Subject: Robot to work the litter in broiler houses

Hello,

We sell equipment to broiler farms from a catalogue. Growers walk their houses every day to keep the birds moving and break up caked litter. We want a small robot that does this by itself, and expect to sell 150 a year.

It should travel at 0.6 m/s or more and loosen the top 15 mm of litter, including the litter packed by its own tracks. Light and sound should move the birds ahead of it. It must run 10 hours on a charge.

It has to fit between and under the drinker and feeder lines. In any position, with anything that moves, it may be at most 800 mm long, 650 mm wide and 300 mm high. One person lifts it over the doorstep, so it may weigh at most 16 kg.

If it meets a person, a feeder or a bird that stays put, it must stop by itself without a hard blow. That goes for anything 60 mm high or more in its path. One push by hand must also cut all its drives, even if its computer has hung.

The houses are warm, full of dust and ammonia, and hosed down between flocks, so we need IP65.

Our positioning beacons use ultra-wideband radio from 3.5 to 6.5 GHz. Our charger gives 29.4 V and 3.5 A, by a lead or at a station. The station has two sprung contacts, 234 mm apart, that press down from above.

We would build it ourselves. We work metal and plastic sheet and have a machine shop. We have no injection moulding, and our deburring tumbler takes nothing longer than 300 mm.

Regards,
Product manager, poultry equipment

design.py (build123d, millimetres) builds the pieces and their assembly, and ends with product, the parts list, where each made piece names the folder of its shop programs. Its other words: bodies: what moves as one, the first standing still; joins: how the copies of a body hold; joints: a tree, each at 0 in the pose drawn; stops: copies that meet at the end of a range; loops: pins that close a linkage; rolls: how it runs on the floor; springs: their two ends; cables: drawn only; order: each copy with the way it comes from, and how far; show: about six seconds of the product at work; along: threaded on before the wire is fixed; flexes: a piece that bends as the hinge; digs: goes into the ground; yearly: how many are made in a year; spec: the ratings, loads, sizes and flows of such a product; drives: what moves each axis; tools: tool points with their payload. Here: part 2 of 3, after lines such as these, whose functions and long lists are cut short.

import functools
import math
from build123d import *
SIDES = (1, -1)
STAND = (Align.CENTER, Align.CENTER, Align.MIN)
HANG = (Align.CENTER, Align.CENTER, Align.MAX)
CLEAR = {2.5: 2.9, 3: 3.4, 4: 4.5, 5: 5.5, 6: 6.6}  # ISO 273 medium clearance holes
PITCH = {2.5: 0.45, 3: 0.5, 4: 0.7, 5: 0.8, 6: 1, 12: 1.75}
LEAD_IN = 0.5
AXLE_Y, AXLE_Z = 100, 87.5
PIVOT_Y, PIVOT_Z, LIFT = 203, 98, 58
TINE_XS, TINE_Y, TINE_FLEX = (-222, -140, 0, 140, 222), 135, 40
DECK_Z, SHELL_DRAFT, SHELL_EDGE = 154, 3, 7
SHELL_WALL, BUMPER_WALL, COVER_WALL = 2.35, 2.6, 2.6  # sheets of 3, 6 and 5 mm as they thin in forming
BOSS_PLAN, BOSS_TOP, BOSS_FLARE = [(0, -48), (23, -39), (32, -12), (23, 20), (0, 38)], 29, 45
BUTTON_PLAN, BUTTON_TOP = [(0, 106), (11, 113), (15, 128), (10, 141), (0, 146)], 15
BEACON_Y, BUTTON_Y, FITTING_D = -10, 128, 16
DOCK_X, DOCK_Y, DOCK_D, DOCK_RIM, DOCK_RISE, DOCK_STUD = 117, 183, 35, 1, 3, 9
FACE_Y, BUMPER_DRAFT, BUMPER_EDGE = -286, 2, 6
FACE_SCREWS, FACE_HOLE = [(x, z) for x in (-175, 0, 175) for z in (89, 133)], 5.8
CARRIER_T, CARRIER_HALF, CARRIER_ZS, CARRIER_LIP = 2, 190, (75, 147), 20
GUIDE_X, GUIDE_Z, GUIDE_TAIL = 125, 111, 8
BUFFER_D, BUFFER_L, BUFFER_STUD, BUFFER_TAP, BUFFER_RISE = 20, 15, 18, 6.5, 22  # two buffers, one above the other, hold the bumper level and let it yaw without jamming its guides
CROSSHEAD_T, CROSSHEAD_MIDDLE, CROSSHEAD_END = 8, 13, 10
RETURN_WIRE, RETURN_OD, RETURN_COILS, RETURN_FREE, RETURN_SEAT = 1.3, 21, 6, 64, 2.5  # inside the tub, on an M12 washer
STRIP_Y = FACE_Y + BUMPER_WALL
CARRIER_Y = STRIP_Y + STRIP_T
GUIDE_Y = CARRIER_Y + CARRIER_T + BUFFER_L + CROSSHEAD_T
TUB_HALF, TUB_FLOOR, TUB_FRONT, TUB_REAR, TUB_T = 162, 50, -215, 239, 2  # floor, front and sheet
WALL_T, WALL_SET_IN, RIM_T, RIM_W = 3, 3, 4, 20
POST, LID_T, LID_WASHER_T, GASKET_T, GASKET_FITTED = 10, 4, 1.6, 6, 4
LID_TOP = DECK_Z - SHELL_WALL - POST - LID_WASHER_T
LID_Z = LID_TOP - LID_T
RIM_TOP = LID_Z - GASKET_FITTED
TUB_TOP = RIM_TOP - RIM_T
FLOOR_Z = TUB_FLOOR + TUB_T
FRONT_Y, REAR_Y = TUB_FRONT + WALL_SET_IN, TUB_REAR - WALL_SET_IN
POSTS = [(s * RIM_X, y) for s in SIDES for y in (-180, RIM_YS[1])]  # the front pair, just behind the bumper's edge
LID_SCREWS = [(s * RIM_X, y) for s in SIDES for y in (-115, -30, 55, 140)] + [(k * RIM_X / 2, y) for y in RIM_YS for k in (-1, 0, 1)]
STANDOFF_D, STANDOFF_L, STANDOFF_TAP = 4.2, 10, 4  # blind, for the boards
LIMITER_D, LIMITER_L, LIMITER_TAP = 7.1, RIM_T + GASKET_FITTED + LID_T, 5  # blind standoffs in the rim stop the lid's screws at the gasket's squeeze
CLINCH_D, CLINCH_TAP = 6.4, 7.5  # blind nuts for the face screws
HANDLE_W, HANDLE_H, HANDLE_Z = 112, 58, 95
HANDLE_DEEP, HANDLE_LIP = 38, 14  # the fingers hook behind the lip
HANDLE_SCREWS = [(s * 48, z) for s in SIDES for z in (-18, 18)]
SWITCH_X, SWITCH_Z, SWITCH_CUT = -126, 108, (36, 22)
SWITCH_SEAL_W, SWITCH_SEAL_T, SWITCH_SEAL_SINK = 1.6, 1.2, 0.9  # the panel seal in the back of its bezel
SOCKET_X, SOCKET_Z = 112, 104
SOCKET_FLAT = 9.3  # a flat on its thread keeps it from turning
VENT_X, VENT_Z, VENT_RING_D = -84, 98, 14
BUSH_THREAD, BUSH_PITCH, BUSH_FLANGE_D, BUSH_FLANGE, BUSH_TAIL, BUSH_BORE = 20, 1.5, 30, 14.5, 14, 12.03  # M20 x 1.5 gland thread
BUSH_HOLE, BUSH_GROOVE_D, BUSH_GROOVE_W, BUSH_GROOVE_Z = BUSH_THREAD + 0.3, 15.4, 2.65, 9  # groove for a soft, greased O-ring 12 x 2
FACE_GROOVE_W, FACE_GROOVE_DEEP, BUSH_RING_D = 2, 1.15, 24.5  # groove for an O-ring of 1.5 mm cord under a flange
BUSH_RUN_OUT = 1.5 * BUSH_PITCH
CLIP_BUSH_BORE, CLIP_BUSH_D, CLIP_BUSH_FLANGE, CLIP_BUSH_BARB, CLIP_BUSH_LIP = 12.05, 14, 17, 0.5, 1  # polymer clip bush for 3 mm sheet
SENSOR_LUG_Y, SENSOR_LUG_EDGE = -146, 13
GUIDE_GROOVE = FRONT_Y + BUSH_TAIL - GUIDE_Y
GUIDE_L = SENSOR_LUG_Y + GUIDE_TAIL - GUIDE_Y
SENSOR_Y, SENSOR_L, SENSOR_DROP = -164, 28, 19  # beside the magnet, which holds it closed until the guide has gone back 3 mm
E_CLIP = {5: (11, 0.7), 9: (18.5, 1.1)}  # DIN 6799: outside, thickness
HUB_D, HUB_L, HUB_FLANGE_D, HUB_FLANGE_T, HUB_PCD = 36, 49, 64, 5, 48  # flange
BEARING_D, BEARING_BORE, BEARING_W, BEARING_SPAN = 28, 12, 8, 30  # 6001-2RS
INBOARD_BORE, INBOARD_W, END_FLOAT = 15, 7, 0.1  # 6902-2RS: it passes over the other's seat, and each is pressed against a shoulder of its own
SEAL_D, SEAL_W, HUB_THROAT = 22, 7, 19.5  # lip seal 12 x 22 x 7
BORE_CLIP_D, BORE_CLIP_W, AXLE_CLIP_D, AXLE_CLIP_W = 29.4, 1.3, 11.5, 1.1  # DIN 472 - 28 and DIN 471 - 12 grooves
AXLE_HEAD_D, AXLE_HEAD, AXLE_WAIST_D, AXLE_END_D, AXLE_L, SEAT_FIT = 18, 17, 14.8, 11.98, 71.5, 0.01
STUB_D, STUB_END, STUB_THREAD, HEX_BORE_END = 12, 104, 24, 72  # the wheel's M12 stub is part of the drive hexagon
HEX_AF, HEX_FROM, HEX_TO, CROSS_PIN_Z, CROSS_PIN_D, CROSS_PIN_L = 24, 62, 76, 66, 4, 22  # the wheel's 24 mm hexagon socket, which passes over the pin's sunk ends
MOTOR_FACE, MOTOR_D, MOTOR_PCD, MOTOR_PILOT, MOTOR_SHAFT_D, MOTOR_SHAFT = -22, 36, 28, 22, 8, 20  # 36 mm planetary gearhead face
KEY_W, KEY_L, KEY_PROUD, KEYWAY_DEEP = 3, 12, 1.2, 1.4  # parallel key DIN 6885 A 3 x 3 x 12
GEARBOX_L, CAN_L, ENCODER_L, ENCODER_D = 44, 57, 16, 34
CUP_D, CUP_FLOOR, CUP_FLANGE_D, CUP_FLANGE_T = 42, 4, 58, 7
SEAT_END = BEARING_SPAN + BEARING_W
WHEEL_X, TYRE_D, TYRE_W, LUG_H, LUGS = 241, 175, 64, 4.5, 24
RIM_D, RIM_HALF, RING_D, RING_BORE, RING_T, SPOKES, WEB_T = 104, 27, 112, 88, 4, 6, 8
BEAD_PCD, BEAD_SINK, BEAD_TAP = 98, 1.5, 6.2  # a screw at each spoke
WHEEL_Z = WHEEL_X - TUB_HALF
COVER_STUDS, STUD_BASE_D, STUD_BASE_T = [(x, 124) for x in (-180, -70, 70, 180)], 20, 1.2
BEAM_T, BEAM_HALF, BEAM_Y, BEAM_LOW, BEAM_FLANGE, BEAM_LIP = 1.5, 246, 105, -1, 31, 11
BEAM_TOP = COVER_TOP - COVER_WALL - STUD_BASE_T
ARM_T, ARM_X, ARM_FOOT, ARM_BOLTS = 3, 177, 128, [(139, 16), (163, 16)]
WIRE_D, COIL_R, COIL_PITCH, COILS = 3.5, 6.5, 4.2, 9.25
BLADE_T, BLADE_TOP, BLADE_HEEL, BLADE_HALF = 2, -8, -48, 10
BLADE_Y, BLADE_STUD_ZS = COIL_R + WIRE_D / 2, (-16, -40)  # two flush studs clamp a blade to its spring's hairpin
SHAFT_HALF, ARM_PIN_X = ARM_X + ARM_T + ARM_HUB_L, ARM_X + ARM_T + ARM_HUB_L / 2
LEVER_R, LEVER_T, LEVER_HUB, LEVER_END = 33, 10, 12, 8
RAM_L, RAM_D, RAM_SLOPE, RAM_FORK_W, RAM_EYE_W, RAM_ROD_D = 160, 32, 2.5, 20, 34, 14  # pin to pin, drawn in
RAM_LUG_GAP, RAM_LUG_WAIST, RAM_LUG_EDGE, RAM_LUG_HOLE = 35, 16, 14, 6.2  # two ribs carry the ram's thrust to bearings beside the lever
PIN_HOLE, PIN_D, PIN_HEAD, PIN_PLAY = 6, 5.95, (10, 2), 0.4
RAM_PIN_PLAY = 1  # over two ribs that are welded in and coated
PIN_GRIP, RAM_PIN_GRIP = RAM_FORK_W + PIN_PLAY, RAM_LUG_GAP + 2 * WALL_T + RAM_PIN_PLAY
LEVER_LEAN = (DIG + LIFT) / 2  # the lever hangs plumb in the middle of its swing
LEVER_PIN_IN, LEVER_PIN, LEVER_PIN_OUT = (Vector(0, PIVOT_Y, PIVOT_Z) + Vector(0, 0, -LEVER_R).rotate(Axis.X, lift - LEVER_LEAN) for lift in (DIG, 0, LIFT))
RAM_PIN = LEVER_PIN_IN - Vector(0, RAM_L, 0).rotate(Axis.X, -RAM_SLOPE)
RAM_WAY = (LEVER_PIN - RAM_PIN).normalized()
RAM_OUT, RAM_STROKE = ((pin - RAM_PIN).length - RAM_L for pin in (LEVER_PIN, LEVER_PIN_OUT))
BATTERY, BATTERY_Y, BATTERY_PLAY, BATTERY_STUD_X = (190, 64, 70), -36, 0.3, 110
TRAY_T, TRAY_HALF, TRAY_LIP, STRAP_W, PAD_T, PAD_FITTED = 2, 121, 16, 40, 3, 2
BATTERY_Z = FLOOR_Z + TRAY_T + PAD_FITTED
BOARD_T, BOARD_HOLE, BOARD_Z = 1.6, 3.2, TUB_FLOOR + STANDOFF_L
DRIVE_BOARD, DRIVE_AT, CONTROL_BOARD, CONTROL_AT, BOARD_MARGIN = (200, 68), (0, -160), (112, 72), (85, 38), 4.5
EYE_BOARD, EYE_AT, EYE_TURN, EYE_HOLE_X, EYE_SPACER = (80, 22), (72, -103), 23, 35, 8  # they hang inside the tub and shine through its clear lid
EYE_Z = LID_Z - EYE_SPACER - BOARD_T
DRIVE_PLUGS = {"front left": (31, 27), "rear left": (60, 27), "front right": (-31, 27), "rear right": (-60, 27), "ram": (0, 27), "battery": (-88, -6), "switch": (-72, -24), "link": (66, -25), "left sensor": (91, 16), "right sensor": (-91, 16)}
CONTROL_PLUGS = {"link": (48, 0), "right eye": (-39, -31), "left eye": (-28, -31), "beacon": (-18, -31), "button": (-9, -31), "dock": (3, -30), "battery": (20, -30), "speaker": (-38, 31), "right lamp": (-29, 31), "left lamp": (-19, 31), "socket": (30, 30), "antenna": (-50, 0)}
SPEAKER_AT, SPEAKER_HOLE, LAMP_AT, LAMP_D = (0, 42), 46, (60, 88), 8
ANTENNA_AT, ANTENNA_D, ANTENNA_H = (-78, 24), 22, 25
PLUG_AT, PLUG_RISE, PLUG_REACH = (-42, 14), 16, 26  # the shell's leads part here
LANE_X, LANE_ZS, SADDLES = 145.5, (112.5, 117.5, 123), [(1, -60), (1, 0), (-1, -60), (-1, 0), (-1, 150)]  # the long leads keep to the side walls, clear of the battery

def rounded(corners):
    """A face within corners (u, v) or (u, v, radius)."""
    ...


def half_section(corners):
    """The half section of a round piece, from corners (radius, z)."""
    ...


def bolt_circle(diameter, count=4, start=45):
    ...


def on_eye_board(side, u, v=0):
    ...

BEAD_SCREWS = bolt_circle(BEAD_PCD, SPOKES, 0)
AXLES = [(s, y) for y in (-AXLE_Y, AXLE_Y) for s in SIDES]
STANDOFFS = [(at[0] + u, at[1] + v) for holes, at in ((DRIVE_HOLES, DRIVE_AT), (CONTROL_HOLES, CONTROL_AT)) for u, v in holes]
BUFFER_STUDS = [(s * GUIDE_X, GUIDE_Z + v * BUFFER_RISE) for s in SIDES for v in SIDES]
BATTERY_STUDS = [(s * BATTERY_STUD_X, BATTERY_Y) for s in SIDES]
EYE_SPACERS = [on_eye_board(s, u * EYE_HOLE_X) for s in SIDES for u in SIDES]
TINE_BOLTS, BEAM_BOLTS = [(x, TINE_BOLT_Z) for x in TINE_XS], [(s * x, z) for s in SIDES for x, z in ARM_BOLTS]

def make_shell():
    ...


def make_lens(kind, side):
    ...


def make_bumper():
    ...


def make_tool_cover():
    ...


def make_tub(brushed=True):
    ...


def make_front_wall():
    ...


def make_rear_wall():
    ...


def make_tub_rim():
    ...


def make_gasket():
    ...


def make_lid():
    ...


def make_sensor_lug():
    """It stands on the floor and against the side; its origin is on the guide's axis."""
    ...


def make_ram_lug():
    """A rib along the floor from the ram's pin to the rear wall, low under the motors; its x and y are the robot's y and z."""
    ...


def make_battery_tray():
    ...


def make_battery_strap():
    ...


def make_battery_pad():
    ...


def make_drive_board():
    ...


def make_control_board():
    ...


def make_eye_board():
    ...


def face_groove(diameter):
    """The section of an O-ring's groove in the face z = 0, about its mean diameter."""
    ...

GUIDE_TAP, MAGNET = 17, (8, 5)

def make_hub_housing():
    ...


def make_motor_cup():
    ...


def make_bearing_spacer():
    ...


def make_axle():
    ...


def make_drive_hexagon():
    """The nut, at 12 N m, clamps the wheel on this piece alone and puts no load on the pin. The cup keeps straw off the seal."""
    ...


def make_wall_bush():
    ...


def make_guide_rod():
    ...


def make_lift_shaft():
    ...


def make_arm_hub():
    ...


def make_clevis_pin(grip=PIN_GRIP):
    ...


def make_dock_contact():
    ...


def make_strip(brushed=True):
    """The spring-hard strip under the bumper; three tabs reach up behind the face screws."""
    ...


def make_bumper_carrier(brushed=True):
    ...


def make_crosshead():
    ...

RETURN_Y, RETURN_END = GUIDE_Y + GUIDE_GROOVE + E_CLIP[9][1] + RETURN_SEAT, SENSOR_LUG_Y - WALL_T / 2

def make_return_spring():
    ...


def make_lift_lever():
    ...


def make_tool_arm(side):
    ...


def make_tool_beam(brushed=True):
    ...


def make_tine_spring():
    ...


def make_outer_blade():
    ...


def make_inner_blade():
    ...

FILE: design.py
# ================================================================ bought: fasteners and seals
def make_screw(d, length, button=False):
    """ISO 4762 cap screw, or ISO 7380 button head."""
    head, high, key = {(2.5, 1): (4.7, 1.5, 1.5), (3, 0): (5.5, 3, 2.5), (4, 0): (7, 4, 3), (5, 0): (8.5, 5, 4), (6, 0): (10, 6, 5), (3, 1): (5.7, 1.65, 2), (4, 1): (7.6, 2.2, 2.5), (5, 1): (9.5, 2.75, 3)}[d, button]
    crest = [(head / 2, 0.15 * high), (0.45 * head, 0.45 * high), (0.34 * head, 0.8 * high), (0.22 * head, high)] if button else [(head / 2, 0.9 * high), (0.45 * head, high)]
    with BuildPart() as screw:
        revolve(half_section([(0, -length), (0.38 * d, -length), (d / 2, 0.12 * d - length), (d / 2, 0), (head / 2, 0), *crest, (0, high)]), Axis.Z)
        with BuildSketch(Plane.XY.offset(high)):
            RegularPolygon(key / 2, 6, major_radius=False)
        extrude(amount=-0.55 * high, mode=Mode.SUBTRACT)
    return screw.part


def make_nut(d, flats, high, collar=0):
    """A hexagon nut; collar: the height of a lock nut's nylon insert."""
    with BuildPart() as nut:
        with BuildSketch():
            RegularPolygon(flats / 2, 6, major_radius=False)
        extrude(amount=high)
        ease = min(0.062 * flats, high / 4)
        revolve(half_section([(0, 0), (flats / 2, 0), (0.58 * flats, ease), (0.58 * flats, high - ease), (flats / 2, high), (0, high)]), Axis.Z, mode=Mode.INTERSECT)
        if collar:
            with Locations((0, 0, high)):
                Cone(0.47 * flats, 0.4 * flats, collar, align=STAND)
        Hole(d / 2)
    return nut.part


def make_flange_nut():
    with BuildPart() as nut:
        add(make_nut(5, 8, 5.5, 1.5))
        revolve(half_section([(5 / 2, 0), (5.9, 0), (5.9, 1), (4, 1.8), (5 / 2, 1.8)]), Axis.Z)
    return nut.part


def make_ring(bore, outside, high):
    with BuildPart() as ring:
        Cylinder(outside / 2, high, align=STAND)
        Hole(bore / 2)
    return ring.part


def make_rod(d, length, ease=0.4):
    with BuildPart() as rod:
        Cylinder(d / 2, length, align=STAND)
        chamfer(rod.edges().filter_by(GeomType.CIRCLE), ease)
    return rod.part


def make_stud(d, length):
    with BuildPart() as stud:
        Cylinder(d / 2, length, align=STAND)
        chamfer(stud.edges().sort_by(Axis.Z)[-1], 0.6)
    return stud.part


def make_spring_pin():
    with BuildPart() as pin:
        add(make_rod(CROSS_PIN_D, CROSS_PIN_L))
        Hole(CROSS_PIN_D / 2 - 0.8)
        Box(CROSS_PIN_D, 0.3, CROSS_PIN_L, align=(Align.MIN, Align.CENTER, Align.MIN), mode=Mode.SUBTRACT)
    return pin.part


def make_clinch_nut():
    with BuildPart() as nut:
        revolve(half_section([(5 / 2, -0.9), (CLINCH_D / 2, -0.9), (CLINCH_D / 2, 0), (4, 0), (4, 10, 1), (0, 10), (0, CLINCH_TAP), (5 / 2, CLINCH_TAP)]), Axis.Z)
    return nut.part


def make_standoff(d, outside, high, depth, base=None):
    """A blind standoff, to be pressed into sheet; with a base (diameter, thickness), to be bonded on."""
    with BuildPart() as standoff:
        Cylinder(outside / 2, high, align=STAND)
        if base:
            Cylinder(base[0] / 2, base[1], align=STAND)
        with Locations((0, 0, high)):
            Hole(d / 2, depth)
    return standoff.part


def make_hex_spacer(d, flats, high, stud, depth):
    with BuildPart() as spacer:
        with BuildSketch():
            RegularPolygon(flats / 2, 6, major_radius=False)
        extrude(amount=high)
        Cylinder(d / 2, stud, align=HANG)
        with Locations((0, 0, high)):
            Hole(d / 2, depth)
    return spacer.part


def make_bonding_stud():
    with BuildPart() as stud:
        Cylinder(STUD_BASE_D / 2, STUD_BASE_T, align=STAND)
        Cylinder(5 / 2, 10, align=HANG)
    return stud.part


def make_buffer():
    with BuildPart() as buffer:
        add(make_stud(6, BUFFER_STUD))
        Cylinder(BUFFER_D / 2, BUFFER_L, align=HANG)
        with Locations(Plane.YX.offset(BUFFER_L)):
            Hole(6 / 2, BUFFER_TAP)
    return buffer.part


def make_clip(bore, outside, thick, gap):
    """A circlip or E-clip, open toward +X."""
    with BuildPart() as clip:
        with BuildSketch():
            Circle(outside / 2)
            Circle(bore / 2, mode=Mode.SUBTRACT)
            Rectangle(outside, gap, align=(Align.MIN, Align.CENTER), mode=Mode.SUBTRACT)
        extrude(amount=thick)
    return clip.part


def make_clip_bush():
    """A slit bush that snaps into a hole in sheet: a flange on one side, a barb on the other."""
    bore, seat, half = CLIP_BUSH_BORE / 2, CLIP_BUSH_D / 2, WALL_T / 2
    with BuildPart() as bush:
        revolve(half_section([(bore, -half - CLIP_BUSH_LIP), (CLIP_BUSH_FLANGE / 2, -half - CLIP_BUSH_LIP), (CLIP_BUSH_FLANGE / 2, -half), (seat, -half), (seat, half), (seat + CLIP_BUSH_BARB, half),
                              (seat - 0.3, half + 2 * CLIP_BUSH_LIP), (bore, half + 2 * CLIP_BUSH_LIP)]), Axis.Z)
        Box(CLIP_BUSH_FLANGE, 1, 4 * WALL_T, align=(Align.MIN, Align.CENTER, Align.CENTER), mode=Mode.SUBTRACT)
    return bush.part


def make_o_ring(bore, cord):
    with BuildPart() as ring:
        Torus((bore + cord) / 2, cord / 2)
    return ring.part


def make_lip_seal():
    shaft, case = BEARING_BORE / 2, SEAL_D / 2
    with BuildPart() as seal:
        revolve(half_section([(case, 0), (case, SEAL_W), (shaft, SEAL_W), (shaft, SEAL_W - 0.6), (shaft + 0.8, SEAL_W - 2), (shaft - 0.2, 2), (shaft + 0.6, 0.8), (shaft + 1.6, 0.8), (shaft + 2, SEAL_W - 2), (case - 1.5, SEAL_W - 2), (case - 1.5, 0)]), Axis.Z)
    return seal.part


def make_ring_terminal():
    with BuildPart() as terminal:
        Cylinder(5, 0.8, align=STAND)
        Box(4.5, 9, 0.8, align=(Align.CENTER, Align.MAX, Align.MIN))
        with Locations((0, -8, 0)):
            Box(4.5, 7, 4, align=(Align.CENTER, Align.MAX, Align.MIN))
        Hole(5.3 / 2)
    return terminal.part


# ================================================================ bought: wheel
def make_tyre():
    tread, half = TYRE_D / 2, TYRE_W / 2
    case, bead = tread - LUG_H, RING_D / 2
    rows = [(0, [(case - 1, -4.5), (tread, -4), (tread, 4), (case - 1, 4.5)])]
    for s in SIDES:
        rows.append((0.5, [(case - 2, s * 8), (tread, s * 8.5), (tread - 0.5, s * 17), (case - 2, s * 17.5)]))
        rows.append((0, [(case - 3, s * 21), (tread - 1, s * 21.5), (tread - 3, s * 29), (tread - 10, s * (half + 1)), (tread - 18, s * (half + 1)), (tread - 18, s * (half - 4))]))
    with BuildPart() as tyre:
        side = [(RIM_D / 2, RIM_HALF, 0), (bead + 0.5, RIM_HALF, 0), (bead + 2, half - 1, 2), (bead + 10, half, 20), (case, half - 1, 12)]
        revolve(half_section([*side, *((r, -z, radius) for r, z, radius in reversed(side))]), Axis.Z)
        revolve([half_section(lug).rotate(Axis.Z, 360 / LUGS * (k + stagger - 0.3)) for stagger, lug in rows for k in range(LUGS)], Axis.Z, 0.6 * 360 / LUGS)
    return tyre.part


def make_wheel_rim():
    barrel, lip, floor = RIM_D / 2, RING_BORE / 2, HEX_TO - WHEEL_Z
    with BuildPart() as rim:
        revolve(half_section([(barrel, -RIM_HALF), (barrel, RIM_HALF), (lip, RIM_HALF), (lip, RIM_HALF - 4), (lip + 2, RIM_HALF - 8), (barrel - 3, RIM_HALF - 11), (barrel - 3, 11 - RIM_HALF), (lip + 2, 8 - RIM_HALF), (lip, 4 - RIM_HALF), (lip, -RIM_HALF)]), Axis.Z)
        revolve(half_section([(0, HEX_FROM - WHEEL_Z + 1), (18, HEX_FROM - WHEEL_Z + 1), (21, floor + WEB_T + 8), (17, floor + WEB_T + 8), (16, floor + WEB_T), (0, floor + WEB_T)]), Axis.Z)
        spoke = half_section([(18.5, floor - 2), (barrel - 2, 8), (barrel - 2, RIM_HALF - 6), (18.5, floor + WEB_T + 7)])
        extrude([spoke.rotate(Axis.Z, 360 * k / SPOKES) for k in range(SPOKES)], amount=6, both=True)
        with BuildSketch(Plane.XY.offset(floor)):
            RegularPolygon(HEX_AF / 2 + 0.03, 6, major_radius=False, rotation=30)
        extrude(amount=-RIM_HALF, mode=Mode.SUBTRACT)
        Hole(12.3 / 2)
        with Locations(*((*at, s * RIM_HALF) for s in SIDES for at in BEAD_SCREWS)):
            Hole(2.5 / 2, BEAD_TAP)
    return rim.part


def make_bead_ring():
    with BuildPart() as ring:
        add(make_ring(RING_BORE, RING_D, RING_T))
        chamfer(ring.faces().sort_by(Axis.Z)[-1].edges(), 1)
        with Locations(*((*at, RING_T) for at in BEAD_SCREWS)):
            CounterBoreHole(CLEAR[2.5] / 2, 2.6, BEAD_SINK)
    return ring.part


# ================================================================ bought: drives and electrics
def make_gearmotor():
    """Planetary gearhead, motor and encoder; its origin is the hub's."""
    case, can, cap = MOTOR_D / 2, MOTOR_FACE - GEARBOX_L, MOTOR_FACE - GEARBOX_L - CAN_L
    with BuildPart() as motor:
        revolve(half_section([(0, cap - ENCODER_L), (ENCODER_D / 2, cap - ENCODER_L, 1.5), (ENCODER_D / 2, cap), (case - 0.2, cap), (case - 0.2, can - 2), (case - 1, can - 2), (case - 1, can), (case, can), (case, MOTOR_FACE),
                              (MOTOR_PILOT / 2 - 0.02, MOTOR_FACE), (MOTOR_PILOT / 2 - 0.02, MOTOR_FACE + 2), (0, MOTOR_FACE + 2)]), Axis.Z)
        with Locations((0, 0, MOTOR_FACE)):
            Hole(MOTOR_SHAFT_D / 2 + 0.02, 12)
            with Locations(*bolt_circle(MOTOR_PCD)):
                Hole(3 / 2, 8)
    return motor.part


def make_gearmotor_shaft():
    with BuildPart() as shaft:
        with Locations((0, 0, MOTOR_FACE - 12)):
            Cylinder(MOTOR_SHAFT_D / 2 - 0.01, MOTOR_SHAFT + 12, align=STAND)
        chamfer(shaft.edges().sort_by(Axis.Z)[-1], LEAD_IN)
        with BuildSketch(Plane.YZ):
            with Locations((0, KEY_L / 2 - AXLE_HEAD)):
                SlotOverall(KEY_L, KEY_W - 0.02, rotation=90)
        extrude(amount=MOTOR_SHAFT_D / 2 + KEY_PROUD)
    return shaft.part


def ram_end(at, root, width):
    """An eye about a pin along X at z = at, with its root so far along Z from there."""
    tip = at - math.copysign(8, root)
    with BuildPart() as end:
        with BuildSketch(Plane.YZ):
            add(rounded([(8, tip, 7.9), (8, at + root), (-8, at + root), (-8, tip, 7.9)]))
            with Locations((0, at)):
                Circle(PIN_HOLE / 2, mode=Mode.SUBTRACT)
        extrude(amount=width / 2, both=True)
    return end.part


def make_ram_body():
    with BuildPart() as body:
        revolve(half_section([(0, 20), (RAM_D / 2, 20, 2), (RAM_D / 2, 104, 1), (12, 108), (12, 136, 1), (0, 136)]), Axis.Z)
        with Locations((0, 0, 136)):
            Hole(RAM_ROD_D / 2 + 0.03, 66)
        add(ram_end(0, 20, RAM_EYE_W))
    return body.part


def make_ram_rod():
    with BuildPart() as rod:
        with Locations((0, 0, 70)):
            Cylinder(RAM_ROD_D / 2, RAM_L - 90, align=STAND)
        add(ram_end(RAM_L, -23, RAM_FORK_W))
        with Locations((0, 0, RAM_L)):
            Box(LEVER_T + PIN_PLAY, 20, 39, mode=Mode.SUBTRACT)
    return rod.part


def make_battery():
    with BuildPart() as pack:
        Box(*BATTERY, align=STAND)
        fillet(pack.edges(), 4)
    return pack.part


def make_handle():
    """A pocket pull; its origin is on the wall, Z points outward and Y up."""
    half = HANDLE_H / 2
    with BuildPart() as handle:
        with BuildSketch():
            RectangleRounded(HANDLE_W, HANDLE_H, 6)
        extrude(amount=HANDLE_DEEP, taper=4)
        pocket = rounded([(6 - half, HANDLE_DEEP), (-14, 3, 4), (half - 6, 3, 3), (half - 6, HANDLE_DEEP - 5, 2), (half - 6 - HANDLE_LIP, HANDLE_DEEP - 5), (half - 6 - HANDLE_LIP, HANDLE_DEEP)])
        extrude(Plane.YZ * pocket, amount=HANDLE_W / 2 - 15, both=True, mode=Mode.SUBTRACT)
        with Locations(*HANDLE_SCREWS):
            Hole(5 / 2, 12)
    return handle.part


def switch_seal_outline(grow=0.0):
    with BuildSketch() as frame:
        RectangleRounded(*(size + 1.6 + 2 * (SWITCH_SEAL_W + grow) for size in SWITCH_CUT), 2)
        RectangleRounded(*(size + 1.6 - 2 * grow for size in SWITCH_CUT), 0.5, mode=Mode.SUBTRACT)
    return frame.face()


def make_switch_seal():
    with BuildPart() as seal:
        extrude(Plane.XY.offset(SWITCH_SEAL_SINK - SWITCH_SEAL_T) * switch_seal_outline(), amount=SWITCH_SEAL_T)
    return seal.part


def make_switch_case():
    wide, high = SWITCH_CUT
    with BuildPart() as case:
        with BuildSketch():
            RectangleRounded(wide + 8, high + 7, 2)
        extrude(amount=3)
        extrude(switch_seal_outline(0.4), amount=SWITCH_SEAL_SINK, mode=Mode.SUBTRACT)
        Box(wide - 0.3, high - 0.3, 17, align=HANG)
        barb = [(wide / 2 - 0.2, -WALL_T), (wide / 2 + 0.4, -WALL_T), (wide / 2 - 0.2, -WALL_T - 6)]
        extrude([half_section([(s * x, z) for x, z in barb]) for s in SIDES], amount=4, both=True)
        with Locations((-2.5, 5, -17), (2.5, 5, -17)):
            Box(0.8, 6.3, 6, align=HANG)
    return case.part


def make_switch_rocker():
    wide, high = SWITCH_CUT
    with BuildPart() as rocker:
        extrude(half_section([(-wide / 2 - 1, 3), (wide / 2 + 1, 3), (wide / 2, 9, 1), (0, 6.5, 20), (-wide / 2, 6, 1)]), amount=high / 2, both=True)
    return rocker.part


def make_charge_socket():
    """The socket with its sprung flap shut."""
    with BuildPart() as socket:
        with BuildSketch():
            RectangleRounded(56, 34, 8)
        extrude(amount=4)
        with BuildSketch(Plane.XY.offset(4)):
            RectangleRounded(52, 30, 7)
        extrude(amount=7, taper=8)
        with Locations((0, 14, 6)):
            Cylinder(2.5, 30, rotation=(0, 90, 0))
        revolve(face_groove(BUSH_RING_D), Axis.Z, mode=Mode.SUBTRACT)
        Cylinder(BUSH_THREAD / 2, 14, align=HANG)
        with Locations((0, -SOCKET_FLAT)):
            Box(BUSH_THREAD, 2, 14, align=(Align.CENTER, Align.MAX, Align.MAX), mode=Mode.SUBTRACT)
        with Locations((0, 0, -14)):
            Cylinder(7, 5, align=HANG)
    return socket.part


def make_panel_fitting(head, high, thread, length, tail=0):
    """A round fitting with a domed head, held in a panel by a nut: vent, lamp, antenna or push button."""
    with BuildPart() as fitting:
        revolve(half_section([(0, -length - tail), *([(thread / 2 - 1, -length - tail), (thread / 2 - 1, -length)] if tail else []), (thread / 2, -length), (thread / 2, 0), (head / 2, 0), (head / 2, high, min(0.6 * high, 0.3 * head)), (0, high)]), Axis.Z)
    return fitting.part


def make_vent():
    with BuildPart() as vent:
        add(make_panel_fitting(18, 5, 12, 10))
        revolve(face_groove(VENT_RING_D), Axis.Z, mode=Mode.SUBTRACT)
    return vent.part


def make_push_button():
    with BuildPart() as button:
        add(make_panel_fitting(19, 2, FITTING_D, 9, 7))
        revolve(half_section([(6, 1.2), (6.5, 1.2), (6.5, 2), (6, 2)]), Axis.Z, mode=Mode.SUBTRACT)
    return button.part


def make_beacon_base():
    with BuildPart() as base:
        revolve(half_section([(0, -11), (FITTING_D / 2, -11), (FITTING_D / 2, 0), (27, 0), (27, 2), (23, 2), (13, 7), (10, 7), (10, 5), (0, 5)]), Axis.Z)
    return base.part


def make_beacon_core():
    with BuildPart() as core:
        revolve(half_section([(0, 5), (8, 5), (8, 13, 7), (0, 13)]), Axis.Z)
    return core.part


def make_beacon_dome():
    with BuildPart() as dome:
        revolve(half_section([(27, 2), (15, 9, 8), (10, 16.5, 9), (0, 16.5), (0, 15), (9.2, 15, 7.5), (14, 7.8, 9), (24, 2)]), Axis.Z)
    return dome.part


def make_speaker():
    basket = SPEAKER_HOLE / 2 - 0.3
    with BuildPart() as speaker:
        revolve(half_section([(0, -16), (11, -16), (11, -9), (basket, -4), (basket, 0), (basket + 4, 0), (basket + 4, 2), (basket - 1, 2), (7, -4), (0, -2)]), Axis.Z)
    return speaker.part


def make_shell_socket():
    with BuildPart() as socket:
        add(make_panel_fitting(22, 2, FITTING_D, 11, 3))
        Cylinder(FITTING_D / 2, 9, align=STAND)
    return socket.part


def make_shell_plug():
    """An elbow plug with its coupling nut; its origin is the socket's, and the leads leave along X."""
    with BuildPart() as plug:
        revolve(half_section([(FITTING_D / 2, 3), (10, 3), (10, 10), (8, 10), (8, PLUG_RISE + 8, 3), (0, PLUG_RISE + 8), (0, 9), (FITTING_D / 2, 9)]), Axis.Z)
        with Locations(Plane.YZ), Locations((0, PLUG_RISE)):
            Cylinder(5.5, PLUG_REACH, align=STAND)
    return plug.part


def make_saddle():
    """A wire saddle; its origin is on the wall, Z points away from it and X up."""
    with BuildPart() as saddle:
        with BuildSketch(Plane.XZ):
            with Locations((0, 9.5)):
                RectangleRounded(19, 19, 3)
                RectangleRounded(17, 17, 2, mode=Mode.SUBTRACT)
        extrude(amount=2.5, both=True)
        Box(19, 19, 2, align=STAND)
    return saddle.part


# ================================================================ places
def facing(at, way, x=None):
    """The place at which a piece's Z points along way."""
    return Location(Plane(origin=at, z_dir=way, x_dir=x or ((1, 0, 0) if abs(Vector(way).X) < 0.5 else (0, 0, 1))))


def lead(d, finish, *corners, first="chassis"):
    """A cable along corners, each taken at a radius of a little over three diameters; its first point lies on the body named."""
    points = [Vector(c) for c in corners]
    ways = [(b - a).normalized() for a, b in zip(points, points[1:])]
    through = [(points[0], ways[0])]
    for corner, before, after in zip(points[1:], ways, ways[1:]):
        back = max(3.4 * d * math.tan(math.radians(before.get_angle(after)) / 2), d)
        through += [(corner - before * back, before), (corner + after * back, after)]
    through.append((points[-1], ways[-1]))
    return {"d": d, "finish": finish, "through": [["chassis" if k else first, [round(v, 2) for v in at], [round(v, 3) for v in way]] for k, (at, way) in enumerate(through)]}


def wire_pair(*corners):
    """A red and a black wire side by side."""
    return [lead(1.3, finish, *(Vector(c) + Vector(0.5, -0.5, 0) * s for c in corners)) for s, finish in zip(SIDES, ("red plastic", "black plastic"))]


UP, DOWN, AHEAD, ASTERN = (0, 0, 1), (0, 0, -1), (0, -1, 0), (0, 1, 0)
HUBS = [facing((s * TUB_HALF, y, AXLE_Z), (s, 0, 0)) for s, y in AXLES]
WHEELS = ["front left", "front right", "rear left", "rear right"]
BUSHES = [facing((s * TUB_HALF, PIVOT_Y, PIVOT_Z), (s, 0, 0)) for s in SIDES] + [facing((s * GUIDE_X, FRONT_Y, GUIDE_Z), AHEAD) for s in SIDES]
GUIDES = [facing((s * GUIDE_X, GUIDE_Y, GUIDE_Z), ASTERN, (s, 0, 0)) for s in SIDES]
DECK, TOOL = Pos(0, 0, DECK_Z), Pos(0, PIVOT_Y, PIVOT_Z)
BUFFERS = [facing((x, GUIDE_Y - CROSSHEAD_T, z), ASTERN) for x, z in BUFFER_STUDS]
CROSS_PIN_WAY = Vector(0, -1, 0).rotate(Axis.X, -LEVER_LEAN)
SHAFT = facing((0, PIVOT_Y, PIVOT_Z), (1, 0, 0), CROSS_PIN_WAY)
RAM = facing(RAM_PIN, RAM_WAY)
RAM_PINS = [facing(at - Vector(width / 2, 0, 0), (1, 0, 0), DOWN) for at, width in ((RAM_PIN, RAM_PIN_GRIP - RAM_PIN_PLAY), (LEVER_PIN, RAM_FORK_W))]
RAM_LUG_X = (RAM_LUG_GAP + WALL_T) / 2
CLIP_BUSHES = [facing((s * RAM_LUG_X, PIVOT_Y, PIVOT_Z), (-s, 0, 0), UP) for s in SIDES] + [facing((s * GUIDE_X, SENSOR_LUG_Y, GUIDE_Z), ASTERN, (s, 0, 0)) for s in SIDES]
TINES = [TOOL * Pos(x, TINE_Y, 0) for x in TINE_XS]
FLIP = Rot(180, 0, 0)


def on_rear_wall(x, z):
    return facing((x, REAR_Y, z), ASTERN, (-1, 0, 0))


def on_beam(x, z, y, way):
    return TOOL * facing((x, BEAM_Y + y, z), way)


if __name__ == "__main__":
    hub_housing, motor_cup, spacer, axle, hexagon = make_hub_housing(), make_motor_cup(), make_bearing_spacer(), make_axle(), make_drive_hexagon()
    motor, motor_shaft, tyre, wheel_rim, bead_ring, lip_seal = make_gearmotor(), make_gearmotor_shaft(), make_tyre(), make_wheel_rim(), make_bead_ring(), make_lip_seal()
    outer_ring, inner_ring = make_ring(17.7, BEARING_D, BEARING_W), make_ring(BEARING_BORE, 17.1, BEARING_W)
    inboard_outer_ring, inboard_inner_ring = make_ring(19.8, BEARING_D, INBOARD_W), make_ring(INBOARD_BORE, 19.2, INBOARD_W)
    bore_clip, axle_clip = make_clip(24.4, BORE_CLIP_D, 1.2, 6), make_clip(AXLE_CLIP_D, 15.5, 1, 2)
    guide_clip, pin_clip = make_clip(9, *E_CLIP[9], 7.6), make_clip(5, *E_CLIP[5], 4.1)
    hub_o_ring, bush_o_ring, cross_pin, clip_bush = make_o_ring(56, 1.5), make_o_ring(12, 2), make_spring_pin(), make_clip_bush()
    flange_o_ring, arm_hub, crosshead, saddle = make_o_ring(23, 1.5), make_arm_hub(), make_crosshead(), make_saddle()
    bush, guide_rod, return_spring, ram_lug, sensor_lug = make_wall_bush(), make_guide_rod(), make_return_spring(), make_ram_lug(), make_sensor_lug()
    tine_spring, outer_blade, inner_blade, dock_contact, eye_board = make_tine_spring(), make_outer_blade(), make_inner_blade(), make_dock_contact(), make_eye_board()
    motor_screw, hub_screw, m5_screw, rod_screw = make_screw(3, 10), make_screw(4, 14), make_screw(5, 14), make_screw(6, 20)
    board_screw, lid_screw, shell_screw, face_screw = make_screw(3, 5, True), make_screw(4, 6, True), make_screw(4, 8, True), make_screw(5, 12, True)
    wheel_nut, lock_nut, buffer_nut, thin_nut = make_nut(STUB_D, 18, 10.8, 3.6), make_nut(5, 8, 4.7, 1.5), make_nut(6, 10, 5.2, 1.8), make_nut(5, 8, 2.5)
    gland_nut, fitting_nut, sensor_nut, lamp_nut = make_nut(BUSH_THREAD, 26, 6), make_nut(FITTING_D, 19, 5), make_nut(8, 13, 4), make_nut(LAMP_D, 10, 4)
    bead_screw, flange_nut, rubber_buffer = make_screw(2.5, 8, True), make_flange_nut(), make_buffer()
    m12_washer, seal_washer, handle_washer, lid_washer, shell_washer = make_ring(13, 24, 2.5), make_ring(4, 8, 1), make_ring(5, 10, 1), make_ring(4.3, 12, LID_WASHER_T), make_ring(4.3, 9, 0.8)
    limiter, standoff = make_standoff(4, LIMITER_D, LIMITER_L, LIMITER_TAP), make_standoff(3, STANDOFF_D, STANDOFF_L, STANDOFF_TAP)
    carrier_nut, m5_stud, buffer_stud = make_clinch_nut(), make_stud(5, 14), make_stud(6, 8)
    post, eye_spacer, bonding_stud = make_hex_spacer(4, 7, POST, 6, 7), make_standoff(3, 6, EYE_SPACER, STANDOFF_TAP, (14, 1)), make_bonding_stud()
    magnet, sensor, lamp, terminal = make_rod(*MAGNET, 0.2), make_rod(8, SENSOR_L), make_panel_fitting(10, 3, LAMP_D, 10, 4), make_ring_terminal()
    assembly = Compound(children=[
        Location() * make_tub(),  # Tub-1
        facing((0, FRONT_Y + WALL_T, 0), AHEAD) * make_front_wall(),  # Front wall-1
        facing((0, REAR_Y, 0), AHEAD) * make_rear_wall(),  # Rear wall-1
        Pos(0, 0, TUB_TOP) * make_tub_rim(),  # Tub rim-1
        *[facing((s * GUIDE_X, SENSOR_LUG_Y, GUIDE_Z), (0, -s, 0), (s, 0, 0)) * sensor_lug for s in SIDES],  # Sensor lug
        *[facing((s * RAM_LUG_X, 0, 0), (1, 0, 0), ASTERN) * ram_lug for s in SIDES],  # Ram lug
        *[at * clip_bush for at in CLIP_BUSHES],  # Clip bush

        *[Pos(*at, TUB_TOP) * limiter for at in POSTS + LID_SCREWS],  # Rim standoff
        *[Pos(*at, TUB_FLOOR) * standoff for at in STANDOFFS],  # Standoff
        *[Pos(*at, TUB_FLOOR) * m5_stud for at in BATTERY_STUDS],  # Battery stud
        on_rear_wall(0, HANDLE_Z) * make_handle(),  # Handle-1
        *[facing((x, REAR_Y - WALL_T, HANDLE_Z + z), AHEAD) * handle_washer for x, z in HANDLE_SCREWS],  # Handle washer
        *[facing((x, REAR_Y - WALL_T - 1, HANDLE_Z + z), AHEAD) * face_screw for x, z in HANDLE_SCREWS],  # Handle screw
        on_rear_wall(SWITCH_X, SWITCH_Z) * make_switch_case(),  # Main switch-1
        on_rear_wall(SWITCH_X, SWITCH_Z) * make_switch_rocker(),  # Switch rocker-1
        on_rear_wall(SWITCH_X, SWITCH_Z) * make_switch_seal(),  # Switch seal-1
        on_rear_wall(SOCKET_X, SOCKET_Z) * make_charge_socket(),  # Charge socket-1
        facing((SOCKET_X, REAR_Y - WALL_T, SOCKET_Z), AHEAD) * gland_nut,  # Socket nut-1
        on_rear_wall(VENT_X, VENT_Z) * make_vent(),  # Vent-1
        on_rear_wall(VENT_X, VENT_Z) * Pos(0, 0, FACE_GROOVE_DEEP / 2) * make_o_ring(12.5, 1.5),  # Vent O-ring-1
        facing((VENT_X, REAR_Y - WALL_T, VENT_Z), AHEAD) * make_nut(12, 18, 6),  # Vent nut-1
        *[at * bush for at in BUSHES],  # Wall bush
        *[at * Pos(0, 0, BUSH_GROOVE_Z + BUSH_GROOVE_W / 2) * bush_o_ring for at in BUSHES],  # Bush O-ring
        *[at * Pos(0, 0, FACE_GROOVE_DEEP / 2) * flange_o_ring for at in [*BUSHES, on_rear_wall(SOCKET_X, SOCKET_Z)]],  # Flange O-ring
        *[at * Pos(0, 0, -wall) * FLIP * gland_nut for at, wall in zip(BUSHES, (TUB_T, TUB_T, WALL_T, WALL_T))],  # Bush nut
        *[hub * hub_housing for hub in HUBS],  # Hub housing
        *[hub * Pos(0, 0, FACE_GROOVE_DEEP / 2) * hub_o_ring for hub in HUBS],  # Hub O-ring
        *[hub * inboard_outer_ring for hub in HUBS],  # Inboard outer ring
        *[hub * inboard_inner_ring for hub in HUBS],  # Inboard inner ring
        *[hub * Pos(0, 0, BEARING_SPAN) * outer_ring for hub in HUBS],  # Bearing outer ring
        *[hub * Pos(0, 0, BEARING_SPAN) * inner_ring for hub in HUBS],  # Bearing inner ring
        *[hub * spacer for hub in HUBS],  # Bearing spacer
        *[hub * FLIP * bore_clip for hub in HUBS],  # Bore circlip
        *[hub * Pos(0, 0, SEAT_END) * axle_clip for hub in HUBS],  # Axle circlip
        *[hub * Pos(0, 0, HUB_L - SEAL_W) * lip_seal for hub in HUBS],  # Lip seal
        *[hub * axle for hub in HUBS],  # Axle
        *[hub * motor_cup for hub in HUBS],  # Motor cup
        *[hub * motor for hub in HUBS],  # Gearmotor
        *[hub * motor_shaft for hub in HUBS],  # Gearmotor shaft
        *[hub * Pos(*at, MOTOR_FACE + CUP_FLOOR) * motor_screw for hub in HUBS for at in bolt_circle(MOTOR_PCD)],  # Motor screw
        *[hub * Pos(*at, HUB_FLANGE_T) * seal_washer for hub in HUBS for at in bolt_circle(HUB_PCD)],  # Seal washer
        *[hub * Pos(*at, HUB_FLANGE_T + 1) * hub_screw for hub in HUBS for at in bolt_circle(HUB_PCD)],  # Hub screw
        *[hub * hexagon for hub in HUBS],  # Drive hexagon
        *[hub * facing((-CROSS_PIN_L / 2, 0, CROSS_PIN_Z), (1, 0, 0)) * cross_pin for hub in HUBS],  # Drive pin
        *[hub * Pos(0, 0, WHEEL_Z) * wheel_rim for hub in HUBS],  # Wheel rim
        *[hub * Pos(0, 0, WHEEL_Z) * tyre for hub in HUBS],  # Tyre
        *[hub * Pos(0, 0, WHEEL_Z + RIM_HALF) * bead_ring for hub in HUBS],  # Outer bead ring
        *[hub * Pos(0, 0, WHEEL_Z - RIM_HALF) * FLIP * bead_ring for hub in HUBS],  # Inner bead ring
        *[hub * Pos(0, 0, WHEEL_Z) * side * Pos(*at, RIM_HALF + RING_T - BEAD_SINK) * bead_screw for hub in HUBS for side in (Location(), FLIP) for at in BEAD_SCREWS],  # Bead screw
        *[hub * Pos(0, 0, HEX_TO + WEB_T) * m12_washer for hub in HUBS],  # Wheel washer
        *[hub * Pos(0, 0, HEX_TO + WEB_T + 2.5) * wheel_nut for hub in HUBS],  # Wheel nut
        SHAFT * make_lift_shaft(),  # Lift shaft-1
        SHAFT * make_lift_lever(),  # Lift lever-1
        SHAFT * facing((-CROSS_PIN_L / 2, 0, 0), (1, 0, 0)) * cross_pin,  # Lever pin-1
        RAM * make_ram_body(),  # Ram body-1
        RAM * Pos(0, 0, RAM_OUT) * make_ram_rod(),  # Ram rod-1
        RAM_PINS[0] * make_clevis_pin(RAM_PIN_GRIP),  # Ram pin-1
        RAM_PINS[1] * make_clevis_pin(),  # Clevis pin-1
        *[at * Pos(0, 0, grip) * pin_clip for at, grip in zip(RAM_PINS, (RAM_PIN_GRIP, PIN_GRIP))],  # Pin clip
        TOOL * make_tool_arm(1),  # Left tool arm-1
        TOOL * make_tool_arm(-1),  # Right tool arm-1
        *[TOOL * facing((s * (ARM_X + ARM_T), 0, 0), (s, 0, 0), CROSS_PIN_WAY) * arm_hub for s in SIDES],  # Arm hub
        *[SHAFT * facing((-CROSS_PIN_L / 2, 0, s * ARM_PIN_X), (1, 0, 0)) * cross_pin for s in SIDES],  # Arm pin
        TOOL * make_tool_beam(),  # Tool beam-1
        *[on_beam(*at, BEAM_T, ASTERN) * m5_screw for at in BEAM_BOLTS],  # Beam screw
        *[on_beam(*at, -ARM_T, AHEAD) * lock_nut for at in BEAM_BOLTS],  # Beam nut
        *[tine * tine_spring for tine in TINES],  # Tine spring
        *[TINES[k] * Pos(0, BLADE_Y + BLADE_T / 2, 0) * Rot(0, 0, turn) * outer_blade for k, turn in ((0, 180), (-1, 0))],  # Outer blade
        *[tine * inner_blade for tine in TINES[1:-1]],  # Inner blade
        *[tine * facing((0, BLADE_Y + BLADE_T, z), AHEAD) * m5_stud for tine in TINES for z in BLADE_STUD_ZS],  # Blade stud
        *[tine * facing((0, BLADE_Y - WIRE_D, z), AHEAD) * flange_nut for tine in TINES for z in BLADE_STUD_ZS],  # Blade nut
        *[on_beam(*at, 0, AHEAD) * m5_screw for at in TINE_BOLTS],  # Tine screw
        *[on_beam(*at, BEAM_T + WIRE_D, ASTERN) * flange_nut for at in TINE_BOLTS],  # Tine nut
        TOOL * make_tool_cover(),  # Tool cover-1
        *[TOOL * Pos(*at, BEAM_TOP) * bonding_stud for at in COVER_STUDS],  # Cover stud
        *[TOOL * Pos(*at, BEAM_TOP - BEAM_T) * FLIP * flange_nut for at in COVER_STUDS],  # Cover nut
        Pos(0, CARRIER_Y, 0) * make_bumper_carrier(),  # Bumper carrier-1
        *[facing((x, CARRIER_Y + CARRIER_T, z), ASTERN) * carrier_nut for x, z in FACE_SCREWS],  # Carrier nut
        *[at * Pos(0, 0, -BUFFER_L - CARRIER_T) * buffer_stud for at in BUFFERS],  # Buffer stud
        *[at * rubber_buffer for at in BUFFERS],  # Buffer
        *[at * Pos(0, 0, CROSSHEAD_T) * buffer_nut for at in BUFFERS],  # Buffer nut
        *[at * Pos(0, 0, -CROSSHEAD_T) * crosshead for at in GUIDES],  # Crosshead
        *[at * Pos(0, 0, -CROSSHEAD_T) * FLIP * rod_screw for at in GUIDES],  # Rod screw
        *[at * guide_rod for at in GUIDES],  # Guide rod
        *[at * Pos(0, 0, GUIDE_L - MAGNET[1]) * magnet for at in GUIDES],  # Magnet
        *[at * Pos(0, 0, RETURN_Y - GUIDE_Y) * return_spring for at in GUIDES],  # Return spring
        *[at * Pos(0, 0, RETURN_Y - RETURN_SEAT - GUIDE_Y) * m12_washer for at in GUIDES],  # Spring washer
        *[at * Pos(0, 0, GUIDE_GROOVE) * guide_clip for at in GUIDES],  # Guide clip
        *[facing((s * GUIDE_X, SENSOR_Y, GUIDE_Z - SENSOR_DROP), ASTERN) * sensor for s in SIDES],  # Bumper sensor
        *[facing((s * GUIDE_X, SENSOR_LUG_Y + way * WALL_T / 2, GUIDE_Z - SENSOR_DROP), (0, way, 0)) * sensor_nut for s in SIDES for way in SIDES],  # Sensor nut
        Pos(0, STRIP_Y, 0) * make_strip(),  # Strip-1
        Pos(0, FACE_Y, 0) * make_bumper(),  # Bumper-1
        *[facing((x, FACE_Y, z), AHEAD) * face_screw for x, z in FACE_SCREWS],  # Face screw
        Pos(0, BATTERY_Y, FLOOR_Z) * make_battery_tray(),  # Battery tray-1
        Pos(0, BATTERY_Y, FLOOR_Z + TRAY_T) * make_battery_pad(),  # Battery pad-1
        Pos(0, BATTERY_Y, BATTERY_Z) * make_battery(),  # Battery-1
        Pos(0, BATTERY_Y, FLOOR_Z + TRAY_T) * make_battery_strap(),  # Battery strap-1
        *[Pos(*at, FLOOR_Z + 2 * TRAY_T) * lock_nut for at in BATTERY_STUDS],  # Strap nut
        Pos(*DRIVE_AT, BOARD_Z) * make_drive_board(),  # Drive board-1
        Pos(*CONTROL_AT, BOARD_Z) * make_control_board(),  # Control board-1
        *[Pos(*at, BOARD_Z + BOARD_T) * board_screw for at in STANDOFFS],  # Board screw
        *[facing((s * (TUB_HALF - TUB_T), y, LANE_ZS[1] + 0.5), (-s, 0, 0)) * saddle for s, y in SADDLES],  # Wire saddle
        Pos(0, 0, RIM_TOP) * make_gasket(),  # Gasket-1
        Pos(0, 0, LID_Z) * make_lid(),  # Lid-1
        *[Pos(*at, LID_TOP) * lid_washer for at in POSTS + LID_SCREWS],  # Lid washer
        *[Pos(*at, LID_TOP + LID_WASHER_T) * lid_screw for at in LID_SCREWS],  # Lid screw
        *[Pos(*at, LID_TOP + LID_WASHER_T) * post for at in POSTS],  # Shell post
        *[Pos(*at, LID_Z) * FLIP * eye_spacer for at in EYE_SPACERS],  # Eye spacer
        *[Pos(*on_eye_board(s, 0), EYE_Z) * Rot(0, 0, s * EYE_TURN) * eye_board for s in SIDES],  # Eye board
        *[Pos(*at, EYE_Z) * FLIP * board_screw for at in EYE_SPACERS],  # Eye screw
        Pos(*LAMP_AT, LID_TOP) * lamp,  # Blue lamp-1
        Pos(-LAMP_AT[0], LAMP_AT[1], LID_TOP) * lamp,  # Green lamp-1
        *[Pos(s * LAMP_AT[0], LAMP_AT[1], LID_Z) * FLIP * lamp_nut for s in SIDES],  # Lamp nut
        Pos(*SPEAKER_AT, LID_TOP) * make_speaker(),  # Loudspeaker-1
        Pos(*ANTENNA_AT, LID_TOP) * make_panel_fitting(ANTENNA_D, ANTENNA_H, FITTING_D, 11, 3),  # Antenna-1
        Pos(*ANTENNA_AT, LID_Z) * FLIP * fitting_nut,  # Antenna nut-1
        Pos(*PLUG_AT, LID_TOP) * make_shell_socket(),  # Shell socket-1
        Pos(*PLUG_AT, LID_Z) * FLIP * fitting_nut,  # Shell socket nut-1
        Pos(*PLUG_AT, LID_TOP) * make_shell_plug(),  # Shell plug-1
        DECK * make_shell(),  # Shell-1
        DECK * make_lens("eye", 1),  # Left eye lens-1
        DECK * make_lens("eye", -1),  # Right eye lens-1
        DECK * make_lens("indicator", 1),  # Left indicator lens-1
        DECK * make_lens("indicator", -1),  # Right indicator lens-1
        DECK * Pos(0, BEACON_Y, BOSS_TOP) * make_beacon_base(),  # Beacon base-1
        DECK * Pos(0, BEACON_Y, BOSS_TOP) * make_beacon_core(),  # Beacon core-1
        DECK * Pos(0, BEACON_Y, BOSS_TOP) * make_beacon_dome(),  # Beacon dome-1
        DECK * Pos(0, BUTTON_Y, BUTTON_TOP) * make_push_button(),  # Start button-1
        *[DECK * Pos(0, y, top - SHELL_WALL) * FLIP * fitting_nut for y, top in ((BEACON_Y, BOSS_TOP), (BUTTON_Y, BUTTON_TOP))],  # Fitting nut
        *[DECK * Pos(s * DOCK_X, DOCK_Y, 0) * dock_contact for s in SIDES],  # Dock contact
        *[DECK * Pos(s * DOCK_X, DOCK_Y, -SHELL_WALL - 2.5) * Rot(0, 180, 0) * terminal for s in SIDES],  # Ring terminal
        *[DECK * Pos(s * DOCK_X, DOCK_Y, -SHELL_WALL - drop) * FLIP * thin_nut for drop in (0, 2.5 + 0.8) for s in SIDES],  # Contact nut
        *[DECK * Pos(*at, 0) * shell_washer for at in POSTS],  # Shell washer
        *[DECK * Pos(*at, 0.8) * shell_screw for at in POSTS],  # Shell screw
    ])


# ================================================================ product
def made(folder, material, finish, **more):
    return {"folder": folder, "material": material, "finish": finish, **more}


def standard(name, finish="stainless steel", **more):
    return {"bought": name, "finish": finish, **more}


def unit(name, finish, material, grams, *threads, **more):
    return {"bought": name, "finish": finish, "material": material, "grams": grams, **({"threads": list(threads)} if threads else {}), **more}


def thread(male, d, z0, z1, at=(0, 0), pitch=None):
    return {"male": male, "d": d, "pitch": pitch or PITCH[d], "from": [*at, z0], "to": [*at, z1]}


def copies(name, *numbers):
    """Copies by number: copies("Axle", 2) is the second, copies("Axle", 1, 4) the first four."""
    return [f"{name}-{k}" for k in range(numbers[0], numbers[-1] + 1)]


def put(names, way=None, travel=40, **more):
    return {"put": [names] if isinstance(names, str) else names, **({"from": list(way), "travel": travel} if way else {}), **more}


def inside(names, *moves):
    """A step within the open tub: the moves from the piece's place, then out through the top."""
    return put(names, path=[*map(list, moves), [0, 0, 100]])


def under_bumper(y, z, *moves):
    """A cover comes off with the bumper in place: its tail is lifted about its front edge, then it is drawn back and up."""
    return {"turn": {"at": [0, y, z], "axis": [1, 0, 0], "angle": 5}, "path": [*moves, [0, 0, 70]]}


def pairs(names, others, how):
    return [[a, b, how] for a, b in zip(names, others * len(names) if len(others) == 1 else others)]


def on_board(board, name, high):
    at, plugs = {"drive": (DRIVE_AT, DRIVE_PLUGS), "control": (CONTROL_AT, CONTROL_PLUGS)}[board]
    return at[0] + plugs[name][0], at[1] + plugs[name][1], high


def plugged(board, name, high, socket=7):
    """The last two corners of a lead: above its socket, and in it."""
    return on_board(board, name, high), on_board(board, name, BOARD_Z + BOARD_T + socket)


def lane(side, level, *ys):
    return [(side * LANE_X, y, LANE_ZS[level]) for y in ys]


def from_plug(v, w, x):
    """The first two corners of a lead that leaves the shell's plug, v and w off the middle of its outlet."""
    return [(reach, PLUG_AT[1] + v, LID_TOP + PLUG_RISE + w) for reach in (PLUG_AT[0] + PLUG_REACH, x)]


def from_socket(u, v, low):
    return [(PLUG_AT[0] + u, PLUG_AT[1] + v, z) for z in (LID_TOP - 14, low)]


def hub_steps(n, side):
    out, back = (side, 0, 0), (-side, 0, 0)
    inboard, outboard = ([f"{name} {ring} ring-{n}" for ring in ("outer", "inner")] for name in ("Inboard", "Bearing"))
    return [
        {"group": f"spindle {n}", "steps": [put(f"Axle-{n}"), put(inboard, out, 110), put(f"Bearing spacer-{n}", out, 110), put(outboard, out, 80), put(f"Axle circlip-{n}", out, 70)]},
        {"group": f"hub {n}", "steps": [put(f"Hub housing-{n}"), put(f"@spindle {n}", back, 115), put(f"Bore circlip-{n}", back, 25), put(f"Lip seal-{n}", out, 65), put(f"Hub O-ring-{n}", back, 25)]},
        {"group": f"motor {n}", "steps": [put([f"Gearmotor-{n}", f"Gearmotor shaft-{n}"]), put(f"Motor cup-{n}", out, 25), put(copies("Motor screw", 4 * n - 3, 4 * n), out, 30)]},
        put(f"@hub {n}", out, 30), inside(f"@motor {n}", (-22 * side, 0, 0)), put(copies("Seal washer", 4 * n - 3, 4 * n), out, 10), put(copies("Hub screw", 4 * n - 3, 4 * n), out, 20),
    ]


def wheel_steps(n, side):
    out, back = (side, 0, 0), (-side, 0, 0)
    screws = copies("Bead screw", 2 * SPOKES * (n - 1) + 1, 2 * SPOKES * n)
    return [
        {"group": f"wheel {n}", "steps": [put([f"Wheel rim-{n}", f"Tyre-{n}"]), put(f"Outer bead ring-{n}", out, 15), put(screws[:SPOKES], out, 15), put(f"Inner bead ring-{n}", back, 15), put(screws[SPOKES:], back, 15)]},
        put(f"Drive hexagon-{n}", out, 65), put(f"Drive pin-{n}", UP, 30), put(f"@wheel {n}", out, 90), put(f"Wheel washer-{n}", out), put(f"Wheel nut-{n}", out),
    ]


YELLOW, BLACK_COAT, BLACK_LEAD, GREY_LEAD = "#f2c21a plastic", "black paint", "black rubber", "grey plastic"
SHEET, BAR, NYLON = "aluminium 5052-H32", "aluminium 6061-T6", "PA6-GF30"
STAINLESS, FREE_CUTTING, SPRING_HARD = "stainless steel 304", "stainless steel 303", "stainless spring steel 301"
GEARMOTOR = "planetary gear motor 36 mm, 24 V 20 W, 51:1, 76 rpm, with keyed shaft and Hall encoder"
ACTUATOR = f"linear actuator 24 V 15 W, 300 N moving and 600 N holding, stroke {round(RAM_STROKE)}, self-locking screw, with potentiometer and limit switches"
WHEEL = "bead-lock wheel 175 x 64 with foam-filled block tyre, 24 mm hexagon"
BEACON, SWITCH = "LED beacon 54 mm, 5 V 0.5 W, IP67", "sealed rocker switch 30 V 20 A, IP65"
GLAND_NUT = unit("gland lock nut M20x1.5", "black plastic", "PA6", 2, thread(False, BUSH_THREAD, 0.8, 6, pitch=BUSH_PITCH))
PANEL_NUT = unit("panel nut M16x1", "nickel", "brass", 5, thread(False, FITTING_D, 0, 5, pitch=1))
FLANGE_NUT = unit("flange lock nut DIN 6926 M5", "stainless steel", STAINLESS, 2, thread(False, 5, 0, 7))
SPRING_PIN = unit(f"spring pin ISO 8752 {CROSS_PIN_D}x{CROSS_PIN_L}", "stainless steel", SPRING_HARD, 1.5)
BLADES = ["Outer blade-1", *copies("Inner blade", 1, 3), "Outer blade-2"]
ENCODER_X, ENCODER_TOP = TUB_HALF + MOTOR_FACE - GEARBOX_L - CAN_L - ENCODER_L / 2, AXLE_Z + ENCODER_D / 2
RAM_OUTLET = RAM_PIN + RAM_WAY * 28 + Vector(0, 0, RAM_D / 2)
EYE_LEAD_Z, DOCK_LEAD_Z = EYE_Z + BOARD_T + 3, DECK_Z - SHELL_WALL - 4.5
RIM_STANDOFFS = copies("Rim standoff", 1, len(POSTS + LID_SCREWS))
LUGS_IN_TUB = copies("Ram lug", 1, 2) + copies("Sensor lug", 1, 2)

product = {
    "name": "Poultry-house litter robot",
    "yearly": 150,
    "pieces": {
        "Shell": made("shell", "ASA", YELLOW),
        "Tool cover": made("tool_cover", "ASA", YELLOW),
        "Bumper": made("bumper", "ABS", "#1b1c20 plastic"),
        "Left eye lens": made("left_eye_lens", "PC", "#fffbe6 plastic"),  # all four lenses are opal sheet; the colours are those of the lights behind them
        "Right eye lens": made("right_eye_lens", "PC", "#fffbe6 plastic"),
        "Left indicator lens": made("left_indicator_lens", "PC", "#9aa4dc plastic"),
        "Right indicator lens": made("right_indicator_lens", "PC", "#6f6a70 plastic"),
        "Tub": made("tub", SHEET, BLACK_COAT),
        "Front wall": made("front_wall", SHEET, BLACK_COAT),
        "Rear wall": made("rear_wall", SHEET, BLACK_COAT),
        "Tub rim": made("tub_rim", SHEET, BLACK_COAT),
        "Sensor lug": made("sensor_lug", SHEET, BLACK_COAT),
        "Ram lug": made("ram_lug", SHEET, BLACK_COAT),
        "Gasket": made("gasket", "foam", "black rubber"),  # closed-cell EPDM sponge, as is the battery pad
        "Lid": made("lid", "PET", "clear"),
        "Battery tray": made("battery_tray", SHEET, "aluminium"),
        "Battery strap": made("battery_strap", SHEET, "aluminium"),
        "Battery pad": made("battery_pad", "foam", "black rubber"),
        "Hub housing": made("hub_housing", BAR, "aluminium"),
        "Motor cup": made("motor_cup", BAR, "aluminium"),
        "Bearing spacer": made("bearing_spacer", BAR, "aluminium"),
        "Axle": made("axle", FREE_CUTTING, "stainless steel"),
        "Drive hexagon": made("drive_hexagon", BAR, "aluminium"),
        "Wall bush": made("wall_bush", "acetal (POM)", "black plastic", threads=[thread(True, BUSH_THREAD, -BUSH_TAIL, -BUSH_RUN_OUT, pitch=BUSH_PITCH)]),
        "Guide rod": made("guide_rod", BAR, "grey aluminium"),
        "Return spring": made("return_spring", SPRING_HARD, "stainless steel"),
        "Crosshead": made("crosshead", SHEET, "aluminium"),
        "Bumper carrier": made("bumper_carrier", SHEET, "aluminium"),
        "Strip": made("strip", SPRING_HARD, "stainless steel"),
        "Lift shaft": made("lift_shaft", FREE_CUTTING, "stainless steel"),
        "Lift lever": made("lift_lever", BAR, "aluminium"),
        "Clevis pin": made("clevis_pin", FREE_CUTTING, "stainless steel"),
        "Left tool arm": made("left_tool_arm", STAINLESS, BLACK_COAT),
        "Right tool arm": made("right_tool_arm", STAINLESS, BLACK_COAT),
        "Arm hub": made("arm_hub", STAINLESS, BLACK_COAT),
        "Tool beam": made("tool_beam", STAINLESS, "stainless steel"),
        "Tine spring": made("tine_spring", SPRING_HARD, "stainless steel", flexible=True),
        "Outer blade": made("outer_blade", STAINLESS, "stainless steel"),
        "Inner blade": made("inner_blade", STAINLESS, "stainless steel"),
        "Dock contact": made("dock_contact", FREE_CUTTING, "stainless steel"),
        "Drive board": made("drive_board", "FR4", "green plastic"),
        "Control board": made("control_board", "FR4", "green plastic"),
        "Eye board": made("eye_board", "FR4", "white plastic"),
        "Gearmotor": unit(GEARMOTOR, "zinc steel", "steel", 400, *(thread(False, 3, MOTOR_FACE, MOTOR_FACE - 8, at) for at in bolt_circle(MOTOR_PCD))),
        "Gearmotor shaft": unit(GEARMOTOR, "steel", "steel", 12),
        "Ram body": unit(ACTUATOR, "aluminium", "aluminium", 320),
        "Ram rod": unit(ACTUATOR, "stainless steel", STAINLESS, 70),
        "Tyre": unit(WHEEL, "#3a332e rubber", "rubber NR", 320),
        "Wheel rim": unit(WHEEL, "black plastic", NYLON, 130, *(thread(False, 2.5, s * RIM_HALF, s * (RIM_HALF - BEAD_TAP), at) for s in SIDES for at in BEAD_SCREWS)),
        "Outer bead ring": unit(WHEEL, "#1479d0 plastic", NYLON, 20),
        "Inner bead ring": unit(WHEEL, "#1479d0 plastic", NYLON, 20),
        "Battery": unit("lithium-ion battery pack 7S4P 25.2 V 10.4 Ah with protection board and thermistor", "#2456a6 plastic", "PVC", 1550),
        "Handle": unit("pocket pull handle 112 x 58 with M5 inserts", "#26282a plastic", NYLON, 75, *(thread(False, 5, 0, 12, at) for at in HANDLE_SCREWS)),
        "Main switch": unit(SWITCH, "black plastic", "PA6", 18),
        "Switch rocker": unit(SWITCH, "#c0282c plastic", "PC", 4),
        "Switch seal": unit("panel seal for a 36 x 22 rocker switch", "black rubber", "rubber EPDM", 0.3),
        "Charge socket": unit("charging socket 30 V 5 A with sprung flap, M20, IP67", "#8d8a80 plastic", "PA6", 30, thread(True, BUSH_THREAD, 0, -14, pitch=BUSH_PITCH)),
